**Hand-over after the warehouse visit: a rack-carrying AGV**

The customer moves parts racks by hand truck and wants a low, battery-driven AGV chassis that drives under a rack, lifts it, carries it and sets it down. We expect to sell 300 a year.

**Racks**
- Up to 600 kg. The load's centre is up to 700 mm above the rack's underside, and up to 250 mm off the middle at rest, 100 mm under way.
- The underside is 310 mm above the floor, on two bearers 800 mm apart. There are four corner legs, 1,100 by 850 mm clear, and nothing between them.
- Raised within 5 s, the feet must clear the floor by 15 mm.
- Square codes mark the floor and the middle of each rack's underside. The machine must read both.

**Driving**
- 1.2 m/s laden. It must stop for an obstacle 1.5 m ahead.
- It turns on the spot within a 1,100 mm circle while the raised rack keeps its heading, a quarter turn in 4 s.
- Floor joints step up to 5 mm.
- An 8-hour shift. The site's chargers are 48 V, plugged in by hand.

**Site**
- Indoors and dry; IP20 will do. The area is fenced, and trained staff enter to free a stuck machine.
- It must stop on touch, and by hand from either end. The hand stops must take a 100 N blow.
- Staff must be able to push a dead machine clear.
- Their service table lifts 250 kg.

**Money**
Works cost should be near €9,000, with at most €40,000 of tooling.

**Our means**
We are an ordinary machine builder with machining, welding, sheet metal and an assembly hall. Outside firms offer castings, forgings, extrusions, gears, tube work, rubber, every usual plastics process, printed parts and electronics.

---

Positions are in mm from the floor midway between the drive wheels, x forward.

**1. What a tall rack does to a short machine**
I took 180 kg for the machine, so 780 kg rolls. The pieces as drawn add up to nearer 210, so the sums for drive, casters and energy must be redone before release. A load 250 off the middle puts the joint centre 600 × 250 / 780 = 192 out. That sets the support base. The same load puts 600 × 9.81 × 0.25 = 1,470 N m into the lift's guides.

**2. Grip that grows with the load**
- Stopping at 1 m/s² takes 780 N, so at a friction of 0.6 the drive wheels must carry 133 kg. Springs set for that would leave an empty machine only 47 kg on its casters.
- Instead, each drive wheel shares a rocker with a rear caster. The pin is 205 behind the wheel and 125 ahead of the caster.
- A centred load gives the drive wheels 335/540 × 125/330 = 0.235 of the weight, about 183 kg.
- The pins stand 200 high. At 1 m/s² a tall load takes about 350 N off the drive wheels, and the braking force acting at pin height returns 780 × 200/330 = 470 N.
- Each rocker swings 2.5° both ways, 9 mm at the wheel.

**3. Four corners instead of three**
- A freely pivoting front caster beam would make a three-point base. A rocker's wheel and caster together bear 228 + 100 × 125/330 = 266 from the middle, so the side lines would pass only 335 × 266 / √(540² + 266²) = 148 from the centre, inside the 192 needed.
- The beam therefore pivots, but rests on two polyurethane buffers of 2 kN/mm, 250 to each side. The side lines then lie about 215 out, by estimate.
- The price is a beam that hardly follows the floor.

**4. Lifting round a line of sight**
- The rack's code is in its middle, so the lift must leave its own axis open. One hollow ball screw, 80 × 10 with a 52 bore, stands there, and a fixed camera looks up through it.
- A scissor folded to 10° would need 6.4 / tan 10° = 36 kN. Four corner screws would need four nuts and a linking drive.
- Rack, platform and turntable weigh about 6.4 kN. Four 30 mm posts guide the platform, with bushes 80 apart. The off-centre load presses them with 1,470 / 0.08 = 18.4 kN in all at each level. At a friction of 0.1 this adds 3.7 kN, so 10.1 kN is needed and 12 kN is available.
- A 400 W servo drives through 10:1 and 64:20, 32:1 in all. At 15 mm/s it turns at 2,880 rpm, and 60 mm takes 4 s.
- A ball screw runs back. The load puts 6,400 × 0.010 / 2π / 32 = 0.3 N m on the motor, whose brake holds 1.5.

**5. A rack that stays put while the machine turns**
- A slewing ring carries the top plate. Its drive can also turn the rack itself: 600 kg spread over 1.2 × 0.95 m, 100 off the axis, is about 123 kg m², and 45°/s in 1 s takes 123 × 0.785 = 97 N m. The drive is set to 150.
- The plate is 6061, 15 thick with a 10 mm rim. Steel of equal stiffness would weigh twice as much, against the 250 kg limit.
- With the load 250 off, one bearer takes 4.8 kN, 250 beyond the ring. The mean stress there is about 55 MPa against a yield of 240; peaks at the screws will be higher, and have yet to be worked out, with fatigue.

**6. Wheels that push and turn**
- Each 750 W servo gives 2.39 × 20 × 0.9 = 43 N m. On 180 mm wheels that is 955 N for the pair. Accelerating at 1 m/s² takes 780 N, and rolling about 150.
- 150 rpm gives 1.41 m/s.
- The casters have hard, crowned treads, because the drive wheels must scrub them round as a spin begins.

**7. A flat frame**
- A 12 mm S355 plate carries everything. Two 12 × 70 ribs run beside the lift, and a third lies between the rocker seats.
- With the load 250 forward, the front pivot takes 4.96 kN of it, 335 ahead: 1.66 kN m. The two ribs alone would see about 170 MPa at a screw hole.

**8. Energy, stops and leads**
- 230 W for 8 h is 1,840 Wh. The 48 V, 40 Ah battery holds 1,920.
- A lidar watches ahead, and ultrasonic sensors behind. The fence lets me use a navigation lidar, which serves the cost aim.
- Two stop buttons and two rubber bumper edges cut the drives' power through a safety relay. A release button opens the wheel brakes for 20 s.
- Each bumper edge runs round its end and on along both sides to the wheel arches. Edges that ended at the corners would leave some 570 of each side bare; these leave 248.
- Leads that run past the lift lie on two trays beside it. Loops follow the rockers and the platform. The covers carry no leads, so they lift off once the top plate is removed.

**9. A skin for 300 a year**
Injection moulds for covers 700 wide would take most of the tooling money. Covers and end panels are vacuum-formed in 3 mm ABS, with walls that lean 3° to leave the form.

**Making**
- Base plate, ribs, arms, beam and brackets: laser-cut or sawn steel, then drilled, faced or bent.
- Lift housing and pivot seats: milled 6061. At this volume I avoid casting patterns.
- Post feet, sleeves, hubs and wheel cores: turned. Gears: hobbed and case-hardened.
- Treads: polyurethane moulded onto the cores. Skirts: rolled aluminium. Bumper rails: bent extrusion.
- Bought: gearmotors, casters, ball screw, slewing ring, bearings, battery, drives, sensors and switches.

**Assembly and service**
1. Fit dowels, buffers and ribs to the base plate.
2. Pin the rockers and the beam into their seats on the bench, set them on their dowels, then fit the wheels.
3. Bolt down the posts and the lift housing with its screw.
4. Add side brackets, skirts, bumpers, cased units and fitted-out end panels, then battery and tray.
5. Slide on the sleeves, cap the posts and lower the platform. Screw each sleeve fast where its post has set it.
6. Fit slewing ring, guard and centre cover. The lift's gearmotor and the rack camera go in from below.
7. Plug and test, then add covers and top plate.

In service, that gearmotor and camera come out through hatches underneath. The nut is greased through the top plate's hole.

**Check against the brief**
- 600 kg, 250 off at rest: missed for want of margin; to be tested. 192 stands against 205 at the rear, only 13 mm, and the true margin is smaller, as the rockers' own weight doesn't hold the chassis down. By estimate they weigh 40 kg: 600 × 250 / 740 = 203, so 2 mm is left. The nose needs ballast, sized from weighed parts, at a cost in caster load: 20 kg set 400 ahead would give (600 × 250 − 20 × 400) / 760 = 187. Room for it, about 2.5 litres in steel, must still be found. By estimate the worst caster reaches its full 400 kg rating without it, so the casters may need a higher one.
- 100 off under way: met on paper, as the controller holds curves, like the ramps, to 1.0 m/s²; to be tested. With the load back, the machine tips at about 9.81 × (205 − 81) / (870 − 200) = 1.8 m/s², again without the rockers. With the load to one side it tips sideways at about 9.81 × (215 − 77) / 830 = 1.6. A hand stop or a touch sets the brakes unramped: 2 × 3.2 × 20 / 0.09 = 1.4 kN, or 1.8 m/s². Forward the machine tips at 9.81 × (312 − 77) / 830 = 2.8. Backward 1.8 is the limit itself, but from 0.2 m/s the load's centre can rise only 2 mm, and toppling takes 11.
- Fit under the rack: met; 278 high under 310, and 728 wide between legs 850 apart.
- Feet clear by 15: to be tested. 338 − 310 = 28, less about 6 of sag and 5 of lean, leaves 17.
- Raised in 5 s: met, 4 s.
- Both codes: cameras are provided; reading to be tested.
- 1.2 m/s: met, 1.41.
- Stop in 1.5 m: to be tested. The ramp takes 1.0 m, which leaves 0.35 s to react.
- Turning circle of 1,100: met, 998, except after reversing. The machine then rolls 150 forward before it turns, as described below, and needs 998 + 150 = 1,148 in length: missed by 48. A roll of 100 would need 1,098; whether the casters swing round in it must be worked out and tried. Quarter turn in 4 s: 3 s by calculation. Grip is the weak spot: after reversing, with the load off centre, I estimate 172 N m needed against 179, and 20 kg of ballast adds about 21 to the 600 kg on the casters, which all but uses that up. After reversing, the controller therefore first rolls the machine 150 forward, over six times the casters' trail of 23, so that they swing behind and the drive wheels bear more. That takes 0.8 s, or 3.8 s with the turn. To be tested.
- 5 mm joints: to be tested at a roll; missed from rest. Two front casters square to a step need about 1.7 kN, and grip gives 1.1. If the machine is stopped there, the controller backs it off and takes the step at a roll.
- 8 h: not shown. The 4% to spare rests on an estimated 230 W and a new battery. The draw must be measured over a shift; a larger battery may be needed. 48 V: battery and socket suit it; the customer must tell us the chargers' plug and charging voltage.
- IP20: to be tested.
- Stop on touch: missed in part. Bumpers cover both ends, the corners and the sides up to the wheel arches, but not the 248 at each wheel, and from full speed the machine rolls on for over 0.5 m after a touch. A carried rack's legs, 550 out, also touch before the bumper at 499. Will the customer accept this if nobody is inside the fence? Stop by hand from either end: met, with a button in each end panel. 100 N blow: to be tested. The taller rear bracket bends about 2.5 mm, and its button has 3.
- Pushing clear: the brakes release; the force is to be tested.
- 250 kg: met by estimate; about 210 as drawn, 230 with the ballast. To be weighed.
- Cost and tooling: not costed; quotes must be held against €9,000 and €40,000. Formed covers, flat laser-cut parts, plain bushes and the simple lidar help.
- Neither the lidar nor the ultrasonic sensors are rated for protecting people. The machine must stay behind its fence. Staff enter it, so opening a gate must stop all machines, by a safety-rated radio link to their relays; that adds cost. This is missed so far: the receiver's place and leads, the switches at the gates and the price have to be worked out.

The ballast, any stronger casters and the gate link are not in the model that follows. They, and the customer's answer on touch, must come before release.

design.py (build123d, millimetres) builds the pieces and their assembly, and ends with product, the parts list, where each made piece names the folder of its shop programs. Its other words: bodies: what moves as one, the first standing still; joins: how the copies of a body hold; joints: a tree, each at 0 in the pose drawn; stops: copies that meet at the end of a range; couples: gears, screws, belts and cables; rolls: how it runs on the floor; cables: drawn only; order: each copy with the way it comes from, and how far; show: about six seconds of the product at work; along: threaded on before the wire is fixed; bends: pressed aside as the other moves; carries: the load of its use; yearly: how many are made in a year; spec: the ratings, loads, sizes and flows of such a product; drives: what moves each axis; tools: tool points with their payload; unit: two parts of one bought reducer or screw. Part 1 of 4:

FILE: design.py
"""Under-ride lifting AGV for 600 kg: two drive wheels on rockers, four casters, a screw lift and a turntable."""
import functools
import math

from build123d import *


# ---- Body: x forward, y left, z up from the floor
END_R, HALF_W, CORNER_R = 485, 350, 120  # the ends are arcs about the spin axis
ROLL_FLAT = 8  # flat between two rolled radii
CLEARANCE, SKIRT_TOP, DECK, SHOULDER, ROOF = 28, 76, 184, 205, 244
LEAN, SHOULDER_LEAN = 3, 20  # the walls lean in, and more above the shoulder
WALL, EDGE_R, SEAM = 3, 8, 1
PROW_FOOT, PROW_TOP, PROW_CHEEK = 273, 214, 34  # a cone between two flat cheeks
PROW_TOP_R, PROW_FOOT_R = 12, 4
LIDAR_X, LIDAR_Z, LIDAR_HOLE, LIDAR_PITCH = 422, 162, 94, 40
DIMPLE_Y, DIMPLE_D, DIMPLE_DEPTH = 130, 18, 2
FRONT_WINDOW = [(301, SKIRT_TOP), (284, 168)]  # half width and height at the panel's corners
REAR_WINDOW = [(304, SKIRT_TOP), (282, 194), (257, 231)]
WINDOW_X, WINDOW_R, PANEL_GAP, PANEL_DRAFT = 380, 3, 2, 12
PANEL_BACK, PANEL_PLAY = {1: 295, -1: 366}, 1  # the front and the rear panel's ends run on behind the cover
HOLDER_T, HOLDER_R, HOLDER_W, HOLDER_WIDE, HOLDER_FOOT = 5, 8, 40, 62, 29  # the panels' brackets
HOLDER_HOLE, HOLDER_INSET = 9, 10  # a foot shifts 1.5 each way under its washers
STUD_BASE, STUD_L, STUD_HOLE = (12, 3), 10, 6  # M4 studs, bonded behind the panels; their bases hold a bracket clear of the fittings' nuts
FLARE, STEEP, LIP_R = 40, 15, {0: 3, WALL: 1}  # the pockets' side walls and level walls, and their lips outside and inside
SKIRT_T, BASE_T, BASE_GAP = 3, 12, 0.5
EDGE_BREAK, BASE_CORNER = 0.5, 3  # chamfer on the cut edges that a hand meets, and the radius of the base plate's corners
SKIRT_H = SKIRT_TOP - CLEARANCE - SEAM / 2
BASE_TOP = CLEARANCE + BASE_T
SIDE_X, SKIRT_SCREW_Z, COVER_SCREW_Z = (170, 201), 60, 88
BUMPER_Z, BUMPER_H, BUMPER_T, BUMPER_R = 53, 24, 14, 7
BUMPER_END = 124  # x of its ends, beside the wheel arches
RAIL_FOOT, RAIL_HEAD, RAIL_T = 10, 11.4, 3  # dovetail under the bumper
RAIL_HOLES, BUMPER_LEAD, LEAD_HOLE = (-36, -20, -10, 0, 10, 20, 36), 6, 5  # degrees round the end
RAIL_SIDE_X = (140, 250)  # the rail's screws along the sides
STAY_SCREWS = {1: (-20, 20), -1: (-10, 10)}  # at the front and at the rear
RAIL_SCREWS = {end: [a for a in RAIL_HOLES if a not in stays] for end, stays in STAY_SCREWS.items()}
STAY_W, STAY_H, STAY_FOOT, STAY_SLOT = 20, 22, 28, (17, 9)  # angles that tie the skirts' ends to the base; the slot's place and length
ARCH_IN, ARCH_OUT, ARCH_T, ARCH_R, ARCH_GAP = 101, 120, 8, 5, 0.5
ARCH_SCREWS, TRIM_HOLE, TRIM_PILOT = (-10, 40, 90, 140, 190), 3.2, 2.2  # degrees round the axle
BRACKET_T, BRACKET_X, BRACKET_FOOT, BRACKET_TAB, BRACKET_WEB = 3, (158, 213), 28, 98, (50, 69)
BRACKET_SCREW_Y = HALF_W - 24

# ---- Top plate
PLATE_TOP, PLATE_T, PLATE_END_R, PLATE_HALF_W, PLATE_CORNER_R = 278, 10, 450, 330, 110
PLATE_CORE, PLATE_RIM = 15, 70  # the plate is thicker underneath, inside a rim of this width
PLATE_HOLE, PLATE_PCD, PLATE_EDGE = 155, 280, 1
PLATE_WINDOW_X, PLATE_WINDOW, PLATE_EYE, PLATE_EYE_D = -335, (64, 98), (-238, 188), 20
BREAKER_HOLE = 50  # in the roof under the plate's window, over the battery's main breaker

# ---- Drive wheels
WHEEL_D, WHEEL_W, WHEEL_FACE, CORE_D, TREAD_R = 180, 50, 353, 150, 4
AXLE_Z = WHEEL_D / 2
WHEEL_PCD, WHEEL_CLOCK, WHEEL_BORE = 114, 22, 100
DISC_T, DISC_PCD, SMALL_HOLE = 5, 74, 3
CORE_RIM, CORE_WEB, WHEEL_CBORE = 5, 14, (10.5, 6.5)
CROWN_D, CROWN_SIDE, KEY_PCD, KEY_HOLE = 166, 5, 157, 5  # the tread wraps round the core's crown, and runs through twelve holes in it
HUB_D, HUB_T, HUB_BOSS, HUB_BACK, DRIVE_SHAFT = 130, 10, 50, 300, 25
HUB_PILOT, WHEEL_NOTCH = WHEEL_BORE - 0.08, 89

# ---- Frame and suspension, all
RIB, RIB_Y, RIB_X, CROSS_RIB_X = (510, 12, 70), 72, 33, -229  # flat bars on edge; length, thickness and height
RIB_SCREWS, RIB_PITCH, RIB_SEATS, RIB_THREADS = 9, 60, (139, 243), ((8, 20), (6, 12))  # threads from below and from above: size and depth
RIB_TOP = BASE_TOP + RIB[2]
DOWEL, DOWEL_LEAD, DOWEL_PRESS, DOWEL_SLIP, DOWEL_DRILL = (8, 20), 0.8, 7.98, 8.03, 7.8  # ISO 2338, and its holes
DOWEL_SLOT, DIAMOND = 9, (7, 12)  # the second pin of a pair stands in a slot, or is relieved to a diamond of these diagonals, with lands of 2.5
# The load is 600 kg with its centre up to 700 over the raised plate: 250 off the middle at rest, whichever way, and 100 under way.
# The rockers' pins stand so high that braking presses the drive wheels down, to 238 kg. The beam lies on two stiff, preloaded buffers,
# so the front casters take a share of a sideways load. Backward the chassis would tip about the rockers' pins, at 3 m/s2 with a centred load.
PIVOT_X, PIVOT_Z, BEAM_Z, SWING, BEAM_SWING = -205, 200, 115, 2.5, 3
PIN_D, PIN_PLAY, PIN_L, PIN_HEAD, PIN_GROOVE = 20, 0.03, 54, (25, 3), (18, 9)  # f7, in bushes to ISO 3547
ARM_Y, ARM_T, ARM_R, ARM_TOP, ARM_NOSE, ARM_TAIL, ARM_KNEES = 288, 20, 3, 136, 85, -360, (-310, -25)
EYE_OVER, EYE_UNDER, EYE_W, EYE_T = 27, 30, 46, 18.7  # a bar round its pin, and the band that is faced there on both sides
BUFFER_D, BUFFER_H, BUFFER_SQUEEZE, NOSE_BUFFER, HEEL_BUFFER = 20, 15, 3, 72, 105  # x of the one on the base, z of the one on the seat
ARM_SOLE, ARM_HEEL = (-45, 55), (122, 140)  # once a buffer is squeezed, the sole (x) lands on the base plate or the heel (z) on the seat
BEAM_BELLY, BEAM_BUFFER, BEAM_BUFFER_Y, BEAM_PRELOAD = 30, (50, 40), 250, 0.5
REAR_CASTER, FRONT_CASTER = (-330, 228), (335, 150)
CASTER_H, CASTER_D, CASTER_W, CASTER_GAP, CASTER_TRAIL, CASTER_TOP, CASTER_PITCH = 102, 75, 30, 14, 23, (85, 100, 6), (60, 80)
CASTER_CROWN, CASTER_EDGE = CASTER_D / 2, 3  # radii across a caster's tread and at its edges
CASTER_WELL, WELL_SWING = 148, 5  # the rear wells are longer by the casters' swing each way, and open to the plate's edge
CASTER_PLATE, CASTER_PLATE_T, ROCKER_LAP, BEAM_SCREW = (86, 102), 10, 12, 30
ARM_UNDER = CASTER_H + CASTER_PLATE_T
PIVOT_BUSH, PIVOT_WASHER = (23, 16.5, 30, 1.5), (24, 42, 1.5)  # outside, length, flange, wall; the washers hang on the bushes' ends
CHEEK_T, CHEEK_W, SEAT_L, SEAT_FOOT, SEAT_PITCH, END_PLAY, FORK_LEAD, FORK_DEPTH = 14, 42, 76, 10, (58, 36), 0.3, 1, 65
SEAT_GAP = EYE_T + 2 * PIVOT_WASHER[2] + END_PLAY
SEAT_W = SEAT_GAP + 2 * CHEEK_T
DRIVE_PILOT, DRIVE_PITCH, DRIVE_BOX_W, DRIVE_OFFSET = 56, (66, 54), 85, 12

# ---- The lift's circlips to DIN 472 and its grease nipple to DIN 71412
INTERNAL_CIRCLIP_T = 3  # ring thickness
INTERNAL_CIRCLIP_LUG = 9.2  # height of the lugs, across the ring
INTERNAL_CIRCLIP_B = 8.4  # ring's width opposite the gap
INTERNAL_CIRCLIP_HOLE = 3.5  # plier holes
INTERNAL_CIRCLIP_GROOVE = 103.5  # groove diameter
INTERNAL_CIRCLIP_GAP = 12.0  # gap between the lugs, fitted
GREASE_NIPPLE_D = 6  # thread, major diameter
GREASE_NIPPLE_DEEP = 5.5  # length of the thread
GREASE_NIPPLE_AF = 7  # hexagon, across flats
GREASE_NIPPLE_BODY = 3  # height of the hexagon
GREASE_NIPPLE_ANGLE = 0  # the head's lean from the thread's axis
GREASE_NIPPLE_Z = 3  # height at which the head's axis leaves the thread's
GREASE_NIPPLE_OUT = 0  # along the head's axis to its foot
GREASE_NIPPLE_HEAD = 6.5  # diameter of the head's bead, which the coupler grips

# ---- Lift and turntable, all. A hollow ball screw stands on the turntable's axis, and the shelf camera looks up through it.
STROKE, SCREW_D, SCREW_LEAD, SCREW_BORE, JOURNAL, SCREW_COLLAR, SCREW_ENDS = 60, 80, 10, 52, 65, (84, 4), (43, 263)
BEARING_OD, BEARING_W, BEARING_BALL, BEARING_NUT = 100, 18, 11, (85, 12)  # angular contact bearings 7013, back to back; lock nut KM13
MODULE, PINION_TEETH, GEAR_TEETH, RING_TEETH, BACKLASH = 2.5, 20, 64, 128, 0.08
LIFT_CENTRES = MODULE * (PINION_TEETH + GEAR_TEETH) / 2
TURN_X = -MODULE * (PINION_TEETH + RING_TEETH) / 2
PINION_H, PINION_HUB, PINION_RECESS, GEAR_W, GEAR_HUB = 22, (32, 10), (22, 3), 20, (76, 3)
SERVO_BOX, SERVO_FLANGE, SERVO_PITCH, SERVO_SHAFT, PINION_RISE = 60, (90, 8), (30, 73), 16, 17
SERVO_PILOT = 60  # the pinion passes its seat, so a gearmotor comes out downward as it is
SERVO_DEPTHS, SERVO_AXIS = (68, 100), 32  # the lift's and the turntable's gearbox; the motor's axis over its back
LIFT_SINK, LIFT_MARGIN = 1, 1  # the seats of the housing and the four posts are milled into the base plate, in one plane
LIFT_Z = BASE_TOP - LIFT_SINK
HOUSING_H, HOUSING_W, HOUSING_FRONT, HOUSING_R, HOUSING_PITCH, SHELF_T, SHELF_END = 74, 124, 59, 5, 100, 15, 143
HOUSING_DOWELS, HOUSING_DOWEL_DEPTH = [(-33, 53), (33, -53)], 12
SHELF_Z = LIFT_Z + HOUSING_H - SHELF_T
CLIP_T, CLIP_GROOVE = INTERNAL_CIRCLIP_T, (INTERNAL_CIRCLIP_GROOVE, 3.15)
CUP_LOW, CUP_HIGH = 74, 94  # the outer rings' backs
CUP_SEAT, CONE_SEAT, GEAR_BORE = BEARING_OD - 0.03, JOURNAL + 0.015, JOURNAL + 0.04  # N7, k6 and F7
CLIP_GROOVES = (CUP_LOW + CLIP_T - CLIP_GROOVE[1], CUP_HIGH - CLIP_T)  # lower flanks; each clip lies on the flank that it is pressed against
GEAR_Z = CUP_HIGH + BEARING_W
NUT_FLANGE, NUT_BODY, NUT_PILOT, NUT_PCD, NIPPLE_ANGLE = (145, 16), (105, 70), (95, 8), 125, 60
NUT_TRACK, WIPER = 42, (88, 7)  # four turns of balls between two wipers; at full lift the screw stands 12 over the track and 5 over the upper wiper
POST_AT, POST_D, POST_TOP, CAP_D, CAP_T, CAP_HOLE = (80, 120), 30, 222, 38, 6, 42
PLATFORM_TOP, PLATFORM_T, PLATFORM_R, PLATFORM_TAIL = 226, 14.5, 40, (-97, -246)  # x where its sides turn in, and where they would meet
PLATFORM_Z = PLATFORM_TOP - PLATFORM_T
SLEEVE_D, SLEEVE_LOW, SLEEVE_FLANGE, SLEEVE_PCD, SLEEVE_RELIEF, SLEEVE_WAIST = 48, 60, (74, 12), 61, 40, 32
SLEEVE_HOLE, SLEEVE_CBORE = 7, (11, 6.5)  # wide, so that each sleeve is screwed fast where its post has set it
SLEEVE_STEP = POST_TOP - STROKE  # meets the cap at the end of the stroke
GUIDE_BUSH, BUSH_SINK = (34, 20), 1
POST_THREAD, HOUSING_THREAD = (8, 16), (8, 22)  # size and depth
FOOT_FLANGE, FOOT_SPIGOT, FOOT_LIP, FOOT_PCD, FOOT_PRESS = (72, 16), (44, 11), (25, 2), 60, 0.05  # diameters and heights of a post's foot
FOOT_HOLE = FOOT_SPIGOT[0] + 0.5
FOOT_TOP, POST_LOW = LIFT_Z + FOOT_FLANGE[1], LIFT_Z - FOOT_SPIGOT[1] + FOOT_LIP[1]
RING_BORE, RING_TRACK, RING_OD, RING_PCD, RING_LIFT, RING_FACE = 164, 235, 300, 198, 4, 20
RING_H = PLATE_TOP - PLATE_CORE - PLATFORM_TOP
GUARD_R, GUARD_NOSE, GUARD_LOW, GUARD_HOLE, GUARD_ROOM, STANDOFF_H, STANDOFF_R = 186, 47, 178, 306, 12, 30, 174
GUARD_TOP = PLATFORM_TOP + STANDOFF_H
CENTRE_COVER, COVER_STANDOFF = (150, 132), 40  # the shelf camera's window, which comes out through the plate for greasing: outside, and the screws' circle
CAMERA_PITCH, CAMERA_FLANGE, CAMERA_POST = 38, 47, 140  # the shelf camera stands on its hatch, and comes out downward with its lead
CAMERA_WELL, LEAD_SLOT, MOTOR_WELL, MOTOR_WELL_X = 54, 14, (224, 96, 25), 169  # openings in the base plate; the slot runs into the floor camera's window
HATCH_T, MOTOR_HATCH, CAMERA_HATCH, CAMERA_HATCH_X, HATCH_INSET = 3, (244, 124), (114, 76), -19, 7
FLOOR_WINDOW, BRIDGE, BRIDGE_FOOT, BRIDGE_HOLE = (60, 84), (30, 104, 136), 28, 14  # the floor camera's bridge: length, width and top
BRIDGE_X = RIB_X - RIB_SEATS[0]
FLOOR_CAMERA_X = BRIDGE_X - 4  # behind the bridge's middle, so that its flange clears the lift's gear
ZERO_R, ZERO_ANGLE, MAGNET, LIMIT_X = 140, 168, (10, 3), -35
LIMIT_Z = (SLEEVE_LOW + 4, SLEEVE_LOW + STROKE - 4)  # the sleeve's end passes a switch 4 before each stop; the encoder counts the rest
ANCHOR, ANCHOR_X, ANCHOR_Y, ANCHOR_SCREW, ANCHOR_TIE = (28, 110, 24), -140, (190, 95), (16, 7), (10, 98)  # width, leg and foot; fixed and moving

# ---- Electrics, all: place, turn, and length, width and height
BATTERY_X, BATTERY, BATTERY_PITCH = -323, (158, 310, 194), (134, 326)
BATTERY_FOOT, BATTERY_WINDOW, BATTERY_WINDOW_Y = (16, 340), (120, 100, 20), 75  # the battery shuts two windows that lighten the base plate
SHEET_T, TRAY_X, TRAY_W = 2, (146, 286), 164
TRAY_TOP = RIB_TOP + SHEET_T
UNITS = {
    "Servo drive": ([(191, -136), (191, 136)], 0, (146, 96, 40)),
    "Contactor": ([(-168, -215)], 0, (90, 56, 60)),
    "Fuse holder": ([(-168, -110)], 0, (90, 36, 35)),
    "Converter": ([(272, 277)], 90, (110, 64, 34)),
    "Safety relay": ([(272, -277)], 90, (110, 64, 24)),
    "Field relay": ([(396, 0)], 90, (110, 44, 24)),
    "Brake release": ([(-87, -233)], 90, (82, 58, 66)),
    "Speaker": ([(-175, 0)], 90, (90, 70, 30)),
    "Ultrasonic controller": ([(-425, -78)], 90, (84, 30, 25)),
}
SOCKETS = {"Servo drive": (6, 2), "Contactor": (5, 1), "Fuse holder": (5, 1), "Converter": (4, 1), "Safety relay": (5, 2), "Speaker": (1, 1),
           "Field relay": (6, 1), "Brake release": (4, 1), "Ultrasonic controller": (6, 1), "Controller": (8, 2)}  # in a row, and rows
SOCKET, SOCKET_ROWS = (14, 12), 20
DUCT_Y, DUCT, DUCT_FOOT, TIE_SLOT = 172, (30, 140, 68), 24, (9, 3)
CONTROLLER_X, CONTROLLER, SPEAKER_HOLE, FLANGE_T = 182, (130, 68, 42), 50, 3
BOARD_X, BOARD, BOARD_INSET, BOARD_T, BOARD_LIFT = 252, (100, 66), 4, 1.6, 8
MAST_X, MAST_W, MAST_FOOT, DEPTH_CAMERA = (395, 458), 140, 24, (454, 103, 28, 26)  # camera: x, z, depth, height
ANTENNA_AT, ANTENNA = (414, 50), (34, 12)  # under the plastic deck, clear of the top plate
LIMIT_BRACKET, SWITCH_HOLE, LOCK_NUT_H = (42, 92, 26), 12.4, 2.5  # the bracket's width, height and foot
BOARD_PLUGS = {name: (22 * (k % 4 - 1.5), 27 * (1 - 2 * (k // 4))) for k, name in enumerate(("switches", "sonars", "buttons", "rear lights", "supply", "controller", "display", "front lights"))}
LIGHT_BOARD, LENS, LENS_WALL = (106, 21), (114, 28, 7), 2

PITCH = {3: 0.5, 4: 0.7, 5: 0.8, 6: 1, 8: 1.25, 10: 1.5, 12: 1.75}
CLEAR = {3: 3.4, 4: 4.5, 5: 5.5, 6: 6.6, 8: 9, 10: 11, 12: 13}
CLINCH = {3: (4.2, 6.3, 1.5), 4: (5.4, 7.9, 2), 5: (6.4, 8.7, 2)}  # self-clinching nuts: hole, body and height
LARGE_WASHER, HEAVY_WASHER = (6.4, 18, 1.6), (6.4, 17, 3)  # ISO 7093 and DIN 7349, M6
KEYS = {16: (5, 5, 3), 25: (8, 7, 4), 65: (8, 7, 4)}  # DIN 6885: width, height, depth in the shaft; the hollow screw takes a small one
WHEEL_KEY, PINION_KEY, GEAR_KEY = (40, -30), (25, 4), (20, GEAR_Z + 11)  # length, and middle along the shaft
UP, DOWN = (Align.CENTER, Align.CENTER, Align.MIN), (Align.CENTER, Align.CENTER, Align.MAX)
FLIP = Rot(180, 0, 0)
SIDES = (-1, 1)


def tan(degrees):
    return math.tan(math.radians(degrees))


def cos(degrees):
    return math.cos(math.radians(degrees))


def sin(degrees):
    return math.sin(math.radians(degrees))


def polar(r, a):
    return r * cos(a), r * sin(a)


def ring_of(pcd, count, start=0, at=(0, 0)):
    return [(at[0] + pcd / 2 * cos(start + 360 * k / count), at[1] + pcd / 2 * sin(start + 360 * k / count)) for k in range(count)]


def four(pitch, at=(0, 0)):
    return [(at[0] + i * pitch[0] / 2, at[1] + j * pitch[1] / 2) for i in SIDES for j in SIDES]


def at_height(z, points):
    return [Pos(x, y, z) for x, y in points]


def from_below(z, points):
    return [place * FLIP for place in at_height(z, points)]


def facing(azimuth, radius, z, tilt=0):
    """A plane on the body's wall, looking outward; its x runs level and its y up."""
    return Plane((*polar(radius, azimuth), z), x_dir=(-sin(azimuth), cos(azimuth), 0), z_dir=(*polar(cos(tilt), azimuth), sin(tilt)))


def axle(side, y):
    """On the wheel's axis, z looking outward."""
    return Location((0, side * y, AXLE_Z), (-90 * side, 0, 0))


# ---- The end panels' pockets: floor, size, and the walls' slopes if they differ
FRONT_LIGHTS = [facing(side * 29, 477.5, 106).location * Rot(0, 0, 180 * (side < 0)) for side in SIDES]
REAR_LIGHTS = [facing(180 + side * 30, 476, 158, LEAN).location * Rot(0, 0, 90) for side in SIDES]
FRONT_PLACE, CHARGE_PLACE = (27.5, 476, 149), (180, 466, 142)  # the front stop button, with the service socket opposite; the charging socket
DISPLAY_PLACE, BUTTON_PLACE = (164, 469, 183, 5), (197, 471, 169, 0)  # azimuth, radius, height and tilt
REAR_STOP_PLACE, DISPLAY_BUSH = (BUTTON_PLACE[0], 467, 210, 10), -15
STOP_UNDER, OPEN_POCKET, REAR_STOP_SINK = 18.5, 48, 2  # the stop buttons' pockets begin so far under the button, and run out at the panel's top
PORT_FLOOR, STOP_FLOOR = (facing(side * FRONT_PLACE[0], *FRONT_PLACE[1:]) for side in SIDES)
CAMERA_FLOOR, CAMERA_SLOT, CAMERA_SLOT_R = facing(0, 474, DEPTH_CAMERA[1]), (84, 14), 3.5
CAMERA_POCKET, CAMERA_PANE, CAMERA_OVER = (106, 87, 43), (101, 84, 38), 14  # top, bottom and height; the pocket runs out at the skirt
CHARGE_FLOOR, DISPLAY_FLOOR = facing(*CHARGE_PLACE), facing(*DISPLAY_PLACE)
BUTTON_FLOOR, REAR_STOP_FLOOR = facing(*BUTTON_PLACE), facing(*REAR_STOP_PLACE).location * Pos(20, 0, -REAR_STOP_SINK)
SONAR_FLOORS = [facing(180 + side * 12.5, 478, 124) for side in SIDES]
# Raised lands round the charging pocket and the display's top: face; top, bottom and height; slope of the sides
BROW, HOOD = (facing(180, END_R, CHARGE_PLACE[2]), (104, 118, 76), FLARE), (facing(DISPLAY_PLACE[0], 480, 195), (136, 136, 64), STEEP)


def on_floor(floor, across=0, up=0):
    return (floor.location if isinstance(floor, Plane) else floor) * Pos(across, up, 0)


def open_pocket(floor, width):
    return on_floor(floor, 0, OPEN_POCKET / 2 - STOP_UNDER), (width, OPEN_POCKET)


FRONT_POCKETS = [*((f, (116, 30)) for f in FRONT_LIGHTS), open_pocket(PORT_FLOOR, 66), open_pocket(STOP_FLOOR, 66),
                 (on_floor(CAMERA_FLOOR, 0, CAMERA_OVER - CAMERA_POCKET[2] / 2), CAMERA_POCKET, (20, 20))]
REAR_POCKETS = [*((f, (116, 30), (STEEP, FLARE)) for f in REAR_LIGHTS), (CHARGE_FLOOR, (62, 32), (FLARE, FLARE)), (DISPLAY_FLOOR, (108, 70)),
                (on_floor(BUTTON_FLOOR, 0, -5), (128, 34)), open_pocket(REAR_STOP_FLOOR, 100), *((f, (64, 26)) for f in SONAR_FLOORS)]
PANE = on_floor(CAMERA_FLOOR, 0, CAMERA_OVER - 2 - CAMERA_PANE[2] / 2)
LIGHTS = [on_floor(f) for f in FRONT_LIGHTS + REAR_LIGHTS]
STOPS = [on_floor(STOP_FLOOR), on_floor(REAR_STOP_FLOOR, 29) * Pos(0, 0, REAR_STOP_SINK)]
PORT_ACROSS = -17
PORTS = [on_floor(PORT_FLOOR, PORT_ACROSS), on_floor(REAR_STOP_FLOOR, -10)]
CHARGER, DISPLAY = on_floor(CHARGE_FLOOR), on_floor(DISPLAY_FLOOR, DISPLAY_BUSH)
BUTTON_PITCH, BUTTON_DEPTH = 30, 22
BUTTONS = POWER, RESET, START, RELEASE = [on_floor(BUTTON_FLOOR, BUTTON_PITCH * (k - 1.5)) for k in range(4)]
SONARS = [on_floor(f, side * across) for side, f in zip(SIDES, SONAR_FLOORS) for across in (-19, 6)]
SMALL_BUSH, LARGE_BUSH = 16.5, 22.5  # holes for M16 and M22 panel fittings
STOP_HOLE, STOP_KEY = 29, (3.2, 11.4)  # a stop button passes the panel freely; its bracket has the keyway of IEC 60947-5-1, so wide and so far out
LIGHT_LEAD = 47  # the wires' hole, along the light board
FRONT_HOLES = [(STOPS[0], STOP_HOLE), (PORTS[0], LARGE_BUSH), *((p * Pos(LIGHT_LEAD, 0, 0), 12) for p in LIGHTS[:2])]
REAR_HOLES = [(STOPS[1], STOP_HOLE), *((p, LARGE_BUSH) for p in (PORTS[1], CHARGER, DISPLAY)), *((p, SMALL_BUSH) for p in BUTTONS + SONARS), *((p * Pos(LIGHT_LEAD, 0, 0), 12) for p in LIGHTS[2:])]


# ---- The panels stand on steel brackets, by two studs to each; a stop button clamps its bracket alone, the other fittings their panel
HOLDER_BACK = WALL + STUD_BASE[1]  # from a pocket's floor to its bracket


def holder_place(azimuth, radius, across=0):
    """On the floor under a pocket; x looks outward."""
    return Rot(0, 0, azimuth) * Pos(radius, across, 0)


def holder_leg(z, floor_z=0, tilt=0, out=0):
    """A point of a bracket's centre line behind a pocket's floor."""
    return out - (HOLDER_BACK + HOLDER_T / 2) / cos(tilt) - (z - floor_z) * tan(tilt), z


def holder_shape(name, width, corners, fittings=()):
    """The width, the centre line with its foot, the holes in the leg and the screws' places, as the bracket is drawn."""
    toe = holder_leg(0)[0] - HOLDER_FOOT
    holes = [(HOLDERS[name].inverse() * p * Pos(0, 0, -HOLDER_BACK), d) for p, d in [*((stud, STUD_HOLE) for stud in HOLDER_STUDS[name]), *fittings]]
    return width, [*corners, (toe, HOLDER_LOW)], holes, [(toe + HOLDER_INSET, side * (width / 2 - HOLDER_INSET)) for side in SIDES]


def keyed_hole(stop):
    return [(on_floor(stop, 0, -STOP_KEY[1]), STOP_KEY[0]), (stop, LARGE_BUSH)]


HOLDER_LOW, HOLDER_OVER, STOP_HOLDER_TOP = BASE_TOP + HOLDER_T / 2, 20, 226
SOCKET_HOLDER, STUD_ACROSS, STUD_UNDER = 20, 23, 23  # the socket's bracket stands beside it; studs stand beside or under a fitting
STOP_BACK = REAR_STOP_PLACE[1] - BUTTON_PLACE[1]
STOP_KNEE = REAR_STOP_PLACE[2] + (holder_leg(REAR_STOP_PLACE[2], *REAR_STOP_PLACE[2:], STOP_BACK)[0] - holder_leg(0)[0]) / tan(REAR_STOP_PLACE[3])
HOLDERS = {
    "Front stop bracket": holder_place(*FRONT_PLACE[:2]), "Socket bracket": holder_place(-FRONT_PLACE[0], FRONT_PLACE[1], SOCKET_HOLDER),
    "Charger bracket": holder_place(*CHARGE_PLACE[:2]), "Stop bracket": holder_place(*BUTTON_PLACE[:2], 1.5 * BUTTON_PITCH),
    "Display bracket": holder_place(*DISPLAY_PLACE[:2], DISPLAY_BUSH),
}
HOLDER_STUDS = {
    "Front stop bracket": [on_floor(STOP_FLOOR, side * STUD_ACROSS) for side in SIDES], "Socket bracket": [on_floor(PORT_FLOOR, SOCKET_HOLDER, side * 10) for side in SIDES],
    "Charger bracket": [on_floor(CHARGER, side * STUD_ACROSS) for side in SIDES], "Stop bracket": [on_floor(RELEASE, side * 12, -14) for side in SIDES],
    "Display bracket": [on_floor(DISPLAY, side * 11, -STUD_UNDER) for side in SIDES],
}
STUDS = [place for pair in HOLDER_STUDS.values() for place in pair]
HOLDER_SHAPES = {name: holder_shape(name, *shape) for name, shape in {
    "Front stop bracket": (HOLDER_WIDE, [holder_leg(FRONT_PLACE[2] + HOLDER_OVER), holder_leg(HOLDER_LOW)], keyed_hole(STOPS[0])),
    "Socket bracket": (HOLDER_W, [holder_leg(FRONT_PLACE[2] + HOLDER_OVER), holder_leg(HOLDER_LOW)]),
    "Charger bracket": (HOLDER_WIDE, [holder_leg(CHARGE_PLACE[2] + HOLDER_OVER), holder_leg(HOLDER_LOW)], [(CHARGER, LARGE_BUSH + 2.5)]),
    "Stop bracket": (HOLDER_W, [holder_leg(STOP_HOLDER_TOP, *REAR_STOP_PLACE[2:], STOP_BACK), holder_leg(STOP_KNEE), holder_leg(HOLDER_LOW)], [*keyed_hole(STOPS[1]), (RELEASE, SMALL_BUSH + 2.5)]),
    "Display bracket": (HOLDER_W, [holder_leg(z, *DISPLAY_PLACE[2:]) for z in (DISPLAY_PLACE[2] - STUD_UNDER + 8, HOLDER_LOW)]),
}.items()}


# ---- Places that several pieces share
def in_plan(places, points):
    """Where the points of a piece lie in each of its copies."""
    return [tuple((place * Pos(x, y, 0)).position)[:2] for place in places for x, y in points]


POSTS = four((2 * POST_AT[0], 2 * POST_AT[1]))
POST_TURNS = [math.degrees(math.atan2(y, x)) for x, y in POSTS]
SLEEVE_SCREWS = [p for post, a in zip(POSTS, POST_TURNS) for p in ring_of(SLEEVE_PCD, 4, a + 45, post)]
GUARD_SCREWS = [polar(STANDOFF_R, a) for a in POST_TURNS]
RING_SCREWS, NUT_SCREWS, PLATE_SCREWS = ring_of(RING_PCD, 8, 22.5), ring_of(NUT_PCD, 6, 30), ring_of(PLATE_PCD, 8)
RING_DOWELS, NUT_DOWEL, NIPPLE, ZERO_AT = ring_of(RING_PCD, 2), polar(NUT_PCD / 2, 180), polar(NUT_PCD / 2, NIPPLE_ANGLE), polar(ZERO_R, ZERO_ANGLE)
CAMERA_SCREWS = [(0, side * CAMERA_PITCH / 2) for side in SIDES]
FLOOR_CAMERA_SCREWS = [(FLOOR_CAMERA_X, y) for _, y in CAMERA_SCREWS]
HOUSING_SCREWS = four((HOUSING_PITCH, HOUSING_PITCH))
SERVO_BOXES = LIFT_BOX, TURN_BOX = Pos(LIFT_CENTRES, 0, SHELF_Z), Pos(TURN_X, 0, PLATFORM_Z) * Rot(0, 0, 90)
SERVO_SCREWS = four(SERVO_PITCH)
RIBS = [*(Pos(RIB_X, side * RIB_Y, BASE_TOP) for side in SIDES), Pos(CROSS_RIB_X, 0, BASE_TOP) * Rot(0, 0, 90)]
RIB_HOLES = [((k - (RIB_SCREWS - 1) / 2) * RIB_PITCH, 0) for k in range(RIB_SCREWS)], [(side * x, 0) for side in SIDES for x in RIB_SEATS]
FRAME_SCREWS = in_plan(RIBS, RIB_HOLES[0])
PIVOTS = [*(Pos(PIVOT_X, side * ARM_Y, BASE_TOP) for side in SIDES), Pos(FRONT_CASTER[0], 0, BASE_TOP) * Rot(0, 0, 90)]
SEAT_DOWELS = [(side * SEAT_PITCH[0] / 2, 0) for side in SIDES]
SEAT_SCREWS, BASE_DOWELS = in_plan(PIVOTS, four(SEAT_PITCH)), in_plan(PIVOTS, SEAT_DOWELS) + HOUSING_DOWELS
DOWEL_PAIRS = list(zip(BASE_DOWELS[::2], BASE_DOWELS[1::2]))  # round pin, diamond pin
DOWEL_SEATS = [*(BASE_TOP for _ in PIVOTS), LIFT_Z]
ROUND_PINS = [*(Pos(*first, z) for (first, _), z in zip(DOWEL_PAIRS, DOWEL_SEATS)), *at_height(PLATFORM_TOP, RING_DOWELS)]
DIAMOND_PINS = [*(Pos(x, y, z) * Rot(0, 0, math.degrees(math.atan2(y - b, x - a))) for ((a, b), (x, y)), z in zip(DOWEL_PAIRS, DOWEL_SEATS)), Pos(*NUT_DOWEL, PLATFORM_Z) * FLIP]
NOSE_BUFFERS, BEAM_BUFFERS = ([(x, side * y) for side in SIDES] for x, y in ((NOSE_BUFFER, ARM_Y), (FRONT_CASTER[0], BEAM_BUFFER_Y)))
HEEL_SEAT, HEEL_THREAD = Location((-CHEEK_W / 2, 0, HEEL_BUFFER - BASE_TOP), (0, -90, 0)), (6, 12)  # on the back of a rocker's seat
BUFFERS = [place for seat, nose in zip(PIVOTS, NOSE_BUFFERS) for place in (seat * HEEL_SEAT, Pos(*nose, BASE_TOP))]
CASTERS = [(x, side * y) for x, y in (REAR_CASTER, FRONT_CASTER) for side in SIDES]
BEAM_PLATE_SCREWS = [(0, side * BEAM_SCREW) for side in SIDES]
BRACKET_SCREWS = [(i * x, j * BRACKET_SCREW_Y) for j in SIDES for i in SIDES for x in SIDE_X]
HOLDER_SCREWS = [p for name, place in HOLDERS.items() for p in in_plan([place], HOLDER_SHAPES[name][-1])]
MOTOR_HATCH_SCREWS = [(MOTOR_WELL_X + k * MOTOR_HATCH[0] * 3 / 8, side * (MOTOR_HATCH[1] / 2 - HATCH_INSET)) for k in (-1, 0, 1) for side in SIDES]
CAMERA_HATCH_SCREWS = four([size - 2 * HATCH_INSET for size in CAMERA_HATCH], (CAMERA_HATCH_X, 0))
PLATE_EYES = four((-2 * PLATE_EYE[0], 2 * PLATE_EYE[1]))  # the front pair is plugged
BATTERY_SCREWS = four(BATTERY_PITCH, (BATTERY_X, 0))
TRAY_SCREWS, BRIDGE_SCREWS = [(RIB_X + x, side * RIB_Y) for x in RIB_SEATS for side in SIDES], [(BRIDGE_X, side * RIB_Y) for side in SIDES]
MAST_SCREWS = four((MAST_X[1] - MAST_X[0] - 22, MAST_W + 32), (sum(MAST_X) / 2, 0))
LIMIT_SCREWS = [(LIMIT_X + 17, -POST_AT[1] + side * 13) for side in SIDES]
DUCT_SCREWS = four((DUCT[1] + 32, 2 * DUCT_Y))
ANCHORS = [Pos(ANCHOR_X, ANCHOR_Y[0], BASE_TOP), Pos(ANCHOR_X, ANCHOR_Y[1], PLATFORM_Z) * FLIP]
ANCHOR_HOLES = [(ANCHOR_SCREW[0], side * ANCHOR_SCREW[1]) for side in SIDES]
BOARD_SCREWS = four((BOARD[1] - 2 * BOARD_INSET, BOARD[0] - 2 * BOARD_INSET), (BOARD_X, 0))
LIDAR_SCREWS, ANTENNAS = four((LIDAR_PITCH, LIDAR_PITCH), (LIDAR_X, 0)), [(ANTENNA_AT[0], side * ANTENNA_AT[1]) for side in SIDES]
POST_SCREWS = [p for post in POSTS for p in ring_of(FOOT_PCD, 4, 45, post)]
CENTRE_SCREWS = ring_of(CENTRE_COVER[1], 3)
STAYS = [Rot(0, 0, 180 * (end < 0) + a) * Pos(END_R - SKIRT_T - BRACKET_T / 2 - 0.1, 0, 0) * Rot(0, 0, 180) for end, angles in STAY_SCREWS.items() for a in angles]
STAY_NUT = Location((BRACKET_T / 2, 0, BUMPER_Z), (0, 90, 0))
STAY_FEET = in_plan(STAYS, [(STAY_SLOT[0], 0)])
BASE_M6 = BRACKET_SCREWS + BATTERY_SCREWS + MAST_SCREWS + LIMIT_SCREWS + DUCT_SCREWS + POST_SCREWS + STAY_FEET + NOSE_BUFFERS + HOLDER_SCREWS


def unit_holes(size):
    return four((size[0] - 10, size[1] - 14))


def unit_places(name):
    places, turn, _ = UNITS[name]
    return [Pos(*at, BASE_TOP) * Rot(0, 0, turn) for at in places]


CONTROLLER_PLACE, BOARD_PLACE = (Pos(x, 0, z) * Rot(0, 0, 90) for x, z in ((CONTROLLER_X, TRAY_TOP), (BOARD_X, TRAY_TOP + BOARD_LIFT)))
UNIT_SCREWS = [p for name, (_, _, size) in UNITS.items() for p in in_plan(unit_places(name), unit_holes(size))]
CONTROLLER_SCREWS = in_plan([CONTROLLER_PLACE], unit_holes(CONTROLLER))
BASE_M4 = UNIT_SCREWS + MOTOR_HATCH_SCREWS + CAMERA_HATCH_SCREWS + in_plan(ANCHORS[:1], ANCHOR_HOLES)
BASE_THREADS = {10: BEAM_BUFFERS, 8: SEAT_SCREWS, 6: BASE_M6, 4: BASE_M4}


def cover_screws(end):
    return [facing(90 * side, HALF_W - (COVER_SCREW_Z - SKIRT_TOP) * tan(LEAN), COVER_SCREW_Z, LEAN).location * Pos(-side * end * x, 0, 0) for side in SIDES for x in SIDE_X]


def skirt_screws(end):
    return [facing(90 * side, HALF_W, SKIRT_SCREW_Z).location * Pos(-side * end * x, 0, 0) for side in SIDES for x in SIDE_X]


BRACKET_NUTS = [p for end in SIDES for p in cover_screws(end)[2:] + skirt_screws(end)[2:]]  # the left side's screws


def rail_holes(angles, radius=END_R + RAIL_T):
    return [facing(a, radius, BUMPER_Z).location for a in angles]


def side_rail_holes(out=RAIL_T):
    return [facing(90 * side, HALF_W + out, BUMPER_Z).location * Pos(-side * x, 0, 0) for side in SIDES for x in RAIL_SIDE_X]


def rail_screws(end):
    return rail_holes(RAIL_SCREWS[end]) + side_rail_holes()


# ---- Shapes that features are cut with
def turned(*profile):
    """A solid of revolution about z from (radius, z) corners."""
    with BuildPart() as solid:
        with BuildSketch(Plane.XZ):
            Polygon(*profile, align=None)
        revolve(axis=Axis.Z)
    return solid.part


def countersunk(d, depth):
    """Clearance hole with the countersink of ISO 10642, going down from z = 0."""
    head, hole = 1.12 * d, CLEAR[d] / 2
    return turned((0, 1), (head, 1), (head, 0), (hole, hole - head), (hole, -depth), (0, -depth))


def blind_thread(d, depth):
    """A tapped hole going down from z = 0; the core drill goes three pitches deeper."""
    core, deep = round(d - PITCH[d] + 0.01, 1) / 2, depth + 3 * PITCH[d]
    return turned((0, 0), (d / 2, 0), (d / 2, -depth), (core, -depth), (core, -deep), (0, -deep - core / tan(59)))


def bored(d, depth, lead=0.5):
    """A seat going down from z = 0, with a lead-in at its mouth."""
    return turned((0, 0), (d / 2 + lead, 0), (d / 2, -lead), (d / 2, -depth), (0, -depth))


def drilled(d, depth):
    return turned((0, 1), (d / 2, 1), (d / 2, -depth), (0, -depth))


def drill_hole(d, depth, angle=118):
    """A blind hole going down from z = 0, with the drill's point."""
    return turned((0, 0), (d / 2, 0), (d / 2, -depth), (0, -depth - d / 2 / tan(angle / 2)))


def hub_keyway(shaft):
    width, height, sunk = KEYS[shaft]
    with BuildSketch() as way:
        Rectangle(shaft / 2 - sunk + height + 0.3, width, align=(Align.MIN, Align.CENTER))
    return way.sketch


def key_place(shaft, z):
    """The floor of a key's seat in a shaft along z."""
    return Location((shaft / 2 - KEYS[shaft][2], 0, z), (0, 90, 0))


def key_seat(shaft, length, z):
    width, height, _ = KEYS[shaft]
    with BuildPart() as seat:
        with BuildSketch(Plane(key_place(shaft, z))):
            SlotOverall(length, width)
        extrude(amount=height)
    return seat.part


def spur_teeth(teeth):
    """Involute outline, 20 degrees, a tooth on +x."""
    pitch = MODULE * teeth / 2
    base, root, tip = pitch * cos(20), pitch - 1.25 * MODULE, pitch + MODULE

    def half(r):
        a = math.acos(min(base / r, 1))
        return math.degrees((math.pi * MODULE / 2 - BACKLASH) / (2 * pitch) + tan(20) - math.radians(20) - math.tan(a) + a)

    low = max(base, root)
    with BuildLine() as tooth:
        for way in SIDES:
            ThreePointArc(*(polar(r, way * half(r)) for r in (low, (low + tip) / 2, tip)))
            if low > root:
                Line(polar(root, way * half(low)), polar(low, way * half(low)))
        RadiusArc(polar(tip, -half(tip)), polar(tip, half(tip)), -tip)
        RadiusArc(polar(root, half(low)), polar(root, 360 / teeth - half(low)), -root)
    return Face(Wire([edge.rotate(Axis.Z, 360 * k / teeth) for k in range(teeth) for edge in tooth.edges()]))


def folded(plane, thickness, *corners, inside=None):
    """Section of a bent sheet, from the corners of its centre line; the inside radius is one thickness, unless it is given."""
    with BuildSketch(plane) as section:
        with BuildLine():
            FilletPolyline(*corners, radius=(inside or thickness) + thickness / 2)
        trace(line_width=thickness)
    return section.sketch


# ---- Skin
def corner_angle(end=END_R, half=HALF_W, corner=CORNER_R, flat=0):
    """Where the end arc runs out, in degrees from the x axis."""
    return math.degrees(math.asin((half - corner) / math.hypot(end - corner, flat)) - math.atan2(flat, end - corner))


def outline(inset, z, end=END_R, half=HALF_W, corner=CORNER_R, flat=0):
    """The plan of the body or the top plate, drawn in by inset."""
    a = corner_angle(end, half, corner, flat)
    arc_end = Vector(*polar(end - inset, a))
    flat_end = arc_end + Vector(*polar(flat, a + 90))
    side = Vector(flat_end.X - (corner - inset) * cos(a), half - inset)
    with BuildSketch(Plane.XY.offset(z)) as plan:
        with BuildLine():
            for way in SIDES:
                Line((side.X, way * side.Y), (-side.X, way * side.Y))
                ThreePointArc((way * arc_end.X, -arc_end.Y), (way * (end - inset), 0), (way * arc_end.X, arc_end.Y))
                for hand in SIDES:
                    p, q, s = ((way * v.X, hand * v.Y) for v in (arc_end, flat_end, side))
                    RadiusArc(q, s, way * hand * (inset - corner))
                    if flat:
                        Line(p, q)
        make_face()
    return plan.sketch


def wall_insets(z, under):
    """How far a surface that lies so far under the skin is drawn in at height z: as the lower wall, and as the wall above the shoulder."""
    return ((z - SKIRT_TOP) * tan(LEAN) + under / cos(LEAN),
            (SHOULDER - SKIRT_TOP) * tan(LEAN) + (z - SHOULDER) * tan(SHOULDER_LEAN) + under / cos(SHOULDER_LEAN))


def wall_sections(under, top):
    crease = SHOULDER - under * (1 / cos(SHOULDER_LEAN) - 1 / cos(LEAN)) / (tan(SHOULDER_LEAN) - tan(LEAN))
    return [outline(max(wall_insets(z, under)), z) for z in (BASE_TOP, crease, top) if z <= top]


def level_edges(shape, z):
    return shape.edges().filter_by(lambda e: all(abs((e @ t).Z - z) < 0.01 for t in (0, 0.5, 1)))


@functools.cache
def walls(under):
    with BuildPart() as solid:
        loft(wall_sections(under, ROOF + 25), ruled=True)
    return solid.part


def prow_section(z, under):
    slope = (PROW_FOOT - PROW_TOP) / (ROOF - DECK)
    r = PROW_FOOT - (z - DECK) * slope - under * math.hypot(1, slope)
    cheek = Vector(*polar(r, PROW_CHEEK))
    tail = cheek + Vector(*polar(400, PROW_CHEEK + 90))
    with BuildSketch(Plane.XY.offset(z)) as section:
        with BuildLine():
            ThreePointArc((cheek.X, -cheek.Y), (r, 0), cheek)
            Polyline(cheek, tail, (-600, tail.Y), (-600, -tail.Y), (tail.X, -tail.Y), (cheek.X, -cheek.Y))
        make_face()
    return section.sketch


@functools.cache
def hull(under):
    """The body as one solid: its skin, or what lies so far under it."""
    with BuildPart() as decks:
        loft([prow_section(DECK - under, under), prow_section(ROOF - under, under)], ruled=True)
        with BuildSketch(Plane.XY.offset(DECK - under)):
            Rectangle(1400, 1400)
        extrude(amount=-DECK)
        for z, radius in ((ROOF, PROW_TOP_R - under), (DECK, PROW_FOOT_R + under)):
            fillet(level_edges(decks, z - under).filter_by(lambda e: 0 < e.center().X < 400 and abs(e.center().Y) < 400), radius)
    with BuildPart() as body:
        add(walls(under))
        add(decks.part, mode=Mode.INTERSECT)
        high = body.edges().filter_by(lambda e: (e @ 0.5).Z > DECK - under - 1)
        fillet([e for e in high if all(s.shell().distance_to(e @ 0.5) < 0.001 for s in (walls(under), decks.part))], EDGE_R - under)
        floor, depth = DIMPLE_D / 2 + under * tan(22.5), DIMPLE_DEPTH + under
        with Locations(*at_height(DECK, [(LIDAR_X, side * DIMPLE_Y) for side in SIDES])):
            add(turned((0, -depth), (floor, -depth), (floor + depth + 1, 1), (0, 1)), mode=Mode.SUBTRACT)
    return body.part


def window_corners(window, above=0):
    """A panel's opening as (y, z) corners; its sides run on down to the base plate, and so far above its top."""
    def run_on(a, b, z):
        return a[0] + (b[0] - a[0]) * (z - a[1]) / (b[1] - a[1]), z

    half = [run_on(*window[:2], BASE_TOP), *window[1:-1], run_on(*window[-2:], window[-1][1] + above)]
    return half + [(-y, z) for y, z in reversed(half)]

def egg(grow, z):
    """Plan of the gear guard: round the slewing ring, with a nose round its pinion."""
    a = math.degrees(math.acos((GUARD_R - GUARD_NOSE) / TURN_X))
    big, small = Vector(*polar(GUARD_R + grow, a)), Vector(*polar(GUARD_NOSE + grow, a)) + Vector(TURN_X, 0)
    with BuildSketch(Plane.XY.offset(z)) as plan:
        with BuildLine():
            ThreePointArc((big.X, -big.Y), (GUARD_R + grow, 0), big)
            ThreePointArc(small, (TURN_X - GUARD_NOSE - grow, 0), (small.X, -small.Y))
            for side in SIDES:
                Line((big.X, side * big.Y), (small.X, side * small.Y))
        make_face()
    return plan.sketch


def window_outline(window):
    with BuildSketch(Plane.YZ) as opening:
        Polygon(*window_corners(window), align=None)
        fillet(opening.vertices().filter_by(lambda v: v.Y > SKIRT_TOP), WINDOW_R)
    return opening.sketch


def arch_outline(side):
    """It is cut square to the opposite wall, on which the cover then lies."""
    with BuildSketch(facing(90 * side, HALF_W, AXLE_Z, -LEAN)) as opening:
        Circle(ARCH_OUT + ARCH_GAP)
        Rectangle(2 * (ARCH_OUT + ARCH_GAP), AXLE_Z, align=(Align.CENTER, Align.MAX))
    return opening.sketch


ROOF_HOLES = {1: ("lidar", LIDAR_X, DECK, LIDAR_HOLE), -1: ("main breaker", PLATE_WINDOW_X, ROOF, BREAKER_HOLE)}


def cover(end, window):
    with BuildPart() as shell:
        add(hull(0))
        add(hull(WALL), mode=Mode.SUBTRACT)
        split(bisect_by=Plane.XY.offset(SKIRT_TOP))
        split(bisect_by=Plane((end * SEAM / 2, 0, 0), z_dir=(end, 0, 0)))
        extrude(window_outline(window).moved(Pos(end * (WINDOW_X - 44), 0, 0)), amount=200, dir=(end, 0, 0), mode=Mode.SUBTRACT)
        for side in SIDES:
            extrude(arch_outline(side), amount=40, both=True, mode=Mode.SUBTRACT)
        extrude(egg(GUARD_ROOM, SHOULDER), amount=50, dir=(0, 0, 1), mode=Mode.SUBTRACT)  # the lift rises through here
        with Locations(*cover_screws(end)):
            add(drilled(CLEAR[5], 5), mode=Mode.SUBTRACT)
        _, x, z, d = ROOF_HOLES[end]
        with Locations((x, 0, z)):
            Cylinder(d / 2, 4 * WALL, mode=Mode.SUBTRACT)
    return shell.part


def make_front_cover():
    return cover(1, FRONT_WINDOW)


def make_rear_cover():
    return cover(-1, REAR_WINDOW)


def tapered(top, bottom, height, radius, more=0):
    """A trapezium with round corners, grown by so much."""
    slope = (top - bottom) / (2 * height)
    half = [(width / 2 + more * (math.hypot(1, slope) + way * slope), way * (height / 2 + more)) for width, way in zip((bottom, top), SIDES)]
    with BuildSketch() as shape:
        Polygon(*half, *[(-x, y) for x, y in reversed(half)], align=None)
        fillet(shape.vertices(), radius + more)
    return shape.sketch


def pocket(under, floor, size, slopes=(FLARE, STEEP)):
    """A flared pocket on its floor, or the same so far behind the wall; with three sizes it tapers."""
    with BuildPart() as hollow:
        for rise in (0, 30):
            more = [under * tan((90 - slope) / 2) + rise * tan(slope) for slope in slopes]
            with BuildSketch(Plane(on_floor(floor)).offset(rise - under)):
                if len(size) == 3:
                    add(tapered(*size, 3, more[0]))
                else:
                    RectangleRounded(size[0] + 2 * more[0], size[1] + 2 * more[1], 3 + min(more))
        loft(ruled=True)
        fillet(hollow.faces().sort_by(Axis(on_floor(floor)))[0].edges(), 1 + under)
    return hollow.part


def brow(under, face, size, slope):
    with BuildPart() as land:
        for deep in (0, 20):
            with BuildSketch(face.offset(-under - deep)):
                add(tapered(*size, 8, deep * tan(slope) - under * tan((90 - slope) / 2)))
        loft(ruled=True)
    return land.part


def hooded_walls(under):
    """Round the display the lower wall runs on up past the shoulder."""
    lower, upper = ([outline(wall_insets(z, under)[k], z) for z in (BASE_TOP, ROOF + 25)] for k in (0, 1))
    with BuildPart() as solid:
        loft(upper, ruled=True)
        add(brow(under, *HOOD))
        loft(lower, ruled=True, mode=Mode.INTERSECT)
    return solid.part


@functools.cache
def panel_form(end, under):
    """An end panel as a solid: its face stands flush with the cover, and its ends are joggled behind it."""
    window, pockets = (FRONT_WINDOW, FRONT_POCKETS) if end > 0 else (REAR_WINDOW, REAR_POCKETS)
    with BuildPart() as sides:
        for x in (WINDOW_X - 34, END_R + 10):
            with BuildSketch(Plane.YZ.offset(end * x)):
                Polygon(*window_corners(window, 40), align=None)
                offset(amount=-PANEL_GAP - under - (x - WINDOW_X) * tan(PANEL_DRAFT), kind=Kind.INTERSECTION)
        loft(ruled=True)
    with BuildPart() as form:
        add(walls(under) if end > 0 else hooded_walls(under))
        add(sides.part, mode=Mode.INTERSECT)
        add(walls(under + WALL + PANEL_PLAY))
        if end < 0:
            add(brow(under, *BROW))
        skin = form.part.shell()
        for sizes in pockets:
            add(pocket(under, *sizes), mode=Mode.SUBTRACT)
            fillet(form.edges(Select.NEW).filter_by(lambda e: skin.distance_to(e @ 0.5) < 0.001), LIP_R[under])
    return form.part


def panel(end, window, holes):
    with BuildPart() as sheet:
        add(panel_form(end, 0))
        with Locations((end * (PANEL_BACK[end] + 100), 0, SKIRT_TOP)):
            Box(200, 2 * HALF_W, window[-1][1] - SEAM - SKIRT_TOP, align=UP, mode=Mode.INTERSECT)
        add(panel_form(end, WALL), mode=Mode.SUBTRACT)
        for place, d in holes:
            with Locations(place):
                add(drilled(d, 5), mode=Mode.SUBTRACT)
        if end > 0:
            with BuildSketch(CAMERA_FLOOR):
                RectangleRounded(*CAMERA_SLOT, CAMERA_SLOT_R)
            extrude(amount=5, both=True, mode=Mode.SUBTRACT)
    return sheet.part


def make_front_panel():
    return panel(1, FRONT_WINDOW, FRONT_HOLES)


def make_rear_panel():
    return panel(-1, REAR_WINDOW, REAR_HOLES)


def make_camera_window():
    """Black acrylic that passes infrared."""
    with BuildPart() as pane:
        extrude(tapered(*CAMERA_PANE, 3), amount=WALL)
    return pane.part


def panel_bracket(name):
    width, corners, holes, feet = HOLDER_SHAPES[name]
    with BuildPart() as bracket:
        extrude(folded(Plane.XZ, HOLDER_T, *corners, inside=HOLDER_R), amount=width / 2, both=True)
        for place, d in [*holes, *((p, HOLDER_HOLE) for p in at_height(BASE_TOP + HOLDER_T, feet))]:
            with Locations(place):
                add(drilled(d, HOLDER_T + 1), mode=Mode.SUBTRACT)
    return bracket.part


def make_front_stop_bracket():
    return panel_bracket("Front stop bracket")


def make_socket_bracket():
    return panel_bracket("Socket bracket")


def make_charger_bracket():
    return panel_bracket("Charger bracket")


def make_stop_bracket():
    return panel_bracket("Stop bracket")


def make_display_bracket():
    return panel_bracket("Display bracket")


def skirt(end):
    with BuildPart() as strip:
        extrude(outline(0, CLEARANCE, flat=ROLL_FLAT), amount=SKIRT_H, dir=(0, 0, 1))
        extrude(outline(SKIRT_T, CLEARANCE, flat=ROLL_FLAT), amount=SKIRT_H, dir=(0, 0, 1), mode=Mode.SUBTRACT)
        split(bisect_by=Plane.YZ)
        with Locations(axle(1, 0)):
            Cylinder(ARCH_OUT + ARCH_GAP, 800, mode=Mode.SUBTRACT)
        chamfer(level_edges(strip, CLEARANCE) + level_edges(strip, CLEARANCE + SKIRT_H), EDGE_BREAK)
        with Locations(*skirt_screws(1)):
            add(countersunk(5, 4), mode=Mode.SUBTRACT)  # the bumper rail lies over these screws
        for places, d in ((rail_holes(RAIL_SCREWS[end], END_R) + side_rail_holes(0), 3), (rail_holes(STAY_SCREWS[end], END_R), CLEAR[3]), (rail_holes([BUMPER_LEAD], END_R), LEAD_HOLE)):
            with Locations(*places):
                add(drilled(d, 4), mode=Mode.SUBTRACT)
    return strip.part


def make_front_skirt():
    return skirt(1)


def make_rear_skirt():
    return skirt(-1)


@functools.cache
def dovetail():
    """The bumper rail without its holes."""
    with BuildPart() as rail:
        levels = ((-RAIL_HEAD / 2, RAIL_T), (-RAIL_FOOT / 2, 0), (RAIL_FOOT / 2, 0), (RAIL_HEAD / 2, RAIL_T))
        extrude(outline(-RAIL_T, BUMPER_Z - RAIL_HEAD / 2, flat=ROLL_FLAT), amount=RAIL_HEAD, dir=(0, 0, 1))
        loft([outline(-out, BUMPER_Z + z, flat=ROLL_FLAT) for z, out in levels], ruled=True, mode=Mode.SUBTRACT)
        split(bisect_by=Plane.YZ.offset(BUMPER_END - 10))
    return rail.part


def make_bumper_rail():
    with BuildPart() as rail:
        add(dovetail())
        split(bisect_by=Plane.YZ.offset(BUMPER_END))
        with Locations(*rail_holes(RAIL_HOLES), *side_rail_holes()):
            add(countersunk(3, 4), mode=Mode.SUBTRACT)
        with Locations(*rail_holes([BUMPER_LEAD])):
            add(drilled(LEAD_HOLE, 4), mode=Mode.SUBTRACT)
    return rail.part


def make_bumper():
    with BuildPart() as edge:
        extrude(outline(-BUMPER_T, BUMPER_Z - BUMPER_H / 2, flat=ROLL_FLAT), amount=BUMPER_H, dir=(0, 0, 1))
        fillet(edge.edges().filter_by(Plane.XY), BUMPER_R)
        extrude(outline(0, CLEARANCE, flat=ROLL_FLAT), amount=SKIRT_TOP, dir=(0, 0, 1), mode=Mode.SUBTRACT)
        split(bisect_by=Plane.YZ.offset(BUMPER_END))
        add(dovetail(), mode=Mode.SUBTRACT)
    return edge.part


def arch_screws():
    return [polar((ARCH_IN + ARCH_OUT) / 2, a) for a in ARCH_SCREWS]


def make_arch_trim():
    with BuildPart() as trim:
        Cylinder(ARCH_OUT, ARCH_T, align=UP)
        fillet(trim.edges().filter_by(GeomType.CIRCLE).sort_by(Axis.Z)[-1], ARCH_R)
        Hole(ARCH_IN)
        split(bisect_by=Plane((0, CLEARANCE - AXLE_Z, 0), z_dir=(0, 1, 0)))
        with Locations(*at_height(0, arch_screws())):
            Cylinder(TRIM_PILOT / 2, ARCH_T - 1, align=UP, mode=Mode.SUBTRACT)  # pilots for tapping screws
    return trim.part


def bracket_corners():
    mid, low = HALF_W - SKIRT_T - BRACKET_T / 2, BASE_TOP + BRACKET_T / 2
    return (mid - BRACKET_FOOT, low), (mid, low), (mid, SKIRT_TOP), (mid - (BRACKET_TAB - SKIRT_TOP) * tan(LEAN), BRACKET_TAB)


def bracket_web():
    """The arch between the side bracket's two legs, in x and z."""
    with BuildSketch() as web:
        with Locations((0, AXLE_Z)):
            Circle(ARCH_OUT - 1)
        with Locations((0, BRACKET_WEB[0])):
            Rectangle(2 * BRACKET_X[0], BRACKET_WEB[1] - BRACKET_WEB[0], align=(Align.CENTER, Align.MIN))
            Rectangle(2 * BRACKET_X[0], AXLE_Z, align=(Align.CENTER, Align.MAX), mode=Mode.SUBTRACT)
        with Locations((0, AXLE_Z)):
            Circle(ARCH_IN + 1, mode=Mode.SUBTRACT)
    return web.sketch


def make_side_bracket():
    """Carries skirts, covers and the arch trim; drawn for the left side."""
    inner, outer = BRACKET_X
    with BuildPart() as bracket:
        for start in (inner, -outer):
            extrude(folded(Plane.YZ.offset(start), BRACKET_T, *bracket_corners()), amount=outer - inner, dir=(1, 0, 0))
        extrude(Plane.XZ.offset(SKIRT_T - HALF_W) * bracket_web(), amount=BRACKET_T)
        with Locations(*BRACKET_NUTS):
            add(drilled(CLINCH[5][0], 7), mode=Mode.SUBTRACT)
        with Locations(*[Location((x, HALF_W, AXLE_Z + z), (-90, 0, 0)) for x, z in arch_screws()]):
            add(drilled(TRIM_HOLE, 7), mode=Mode.SUBTRACT)
        with Locations(*at_height(BASE_TOP + BRACKET_T, BRACKET_SCREWS[4:])):
            add(drilled(CLEAR[6], 4), mode=Mode.SUBTRACT)
    return bracket.part
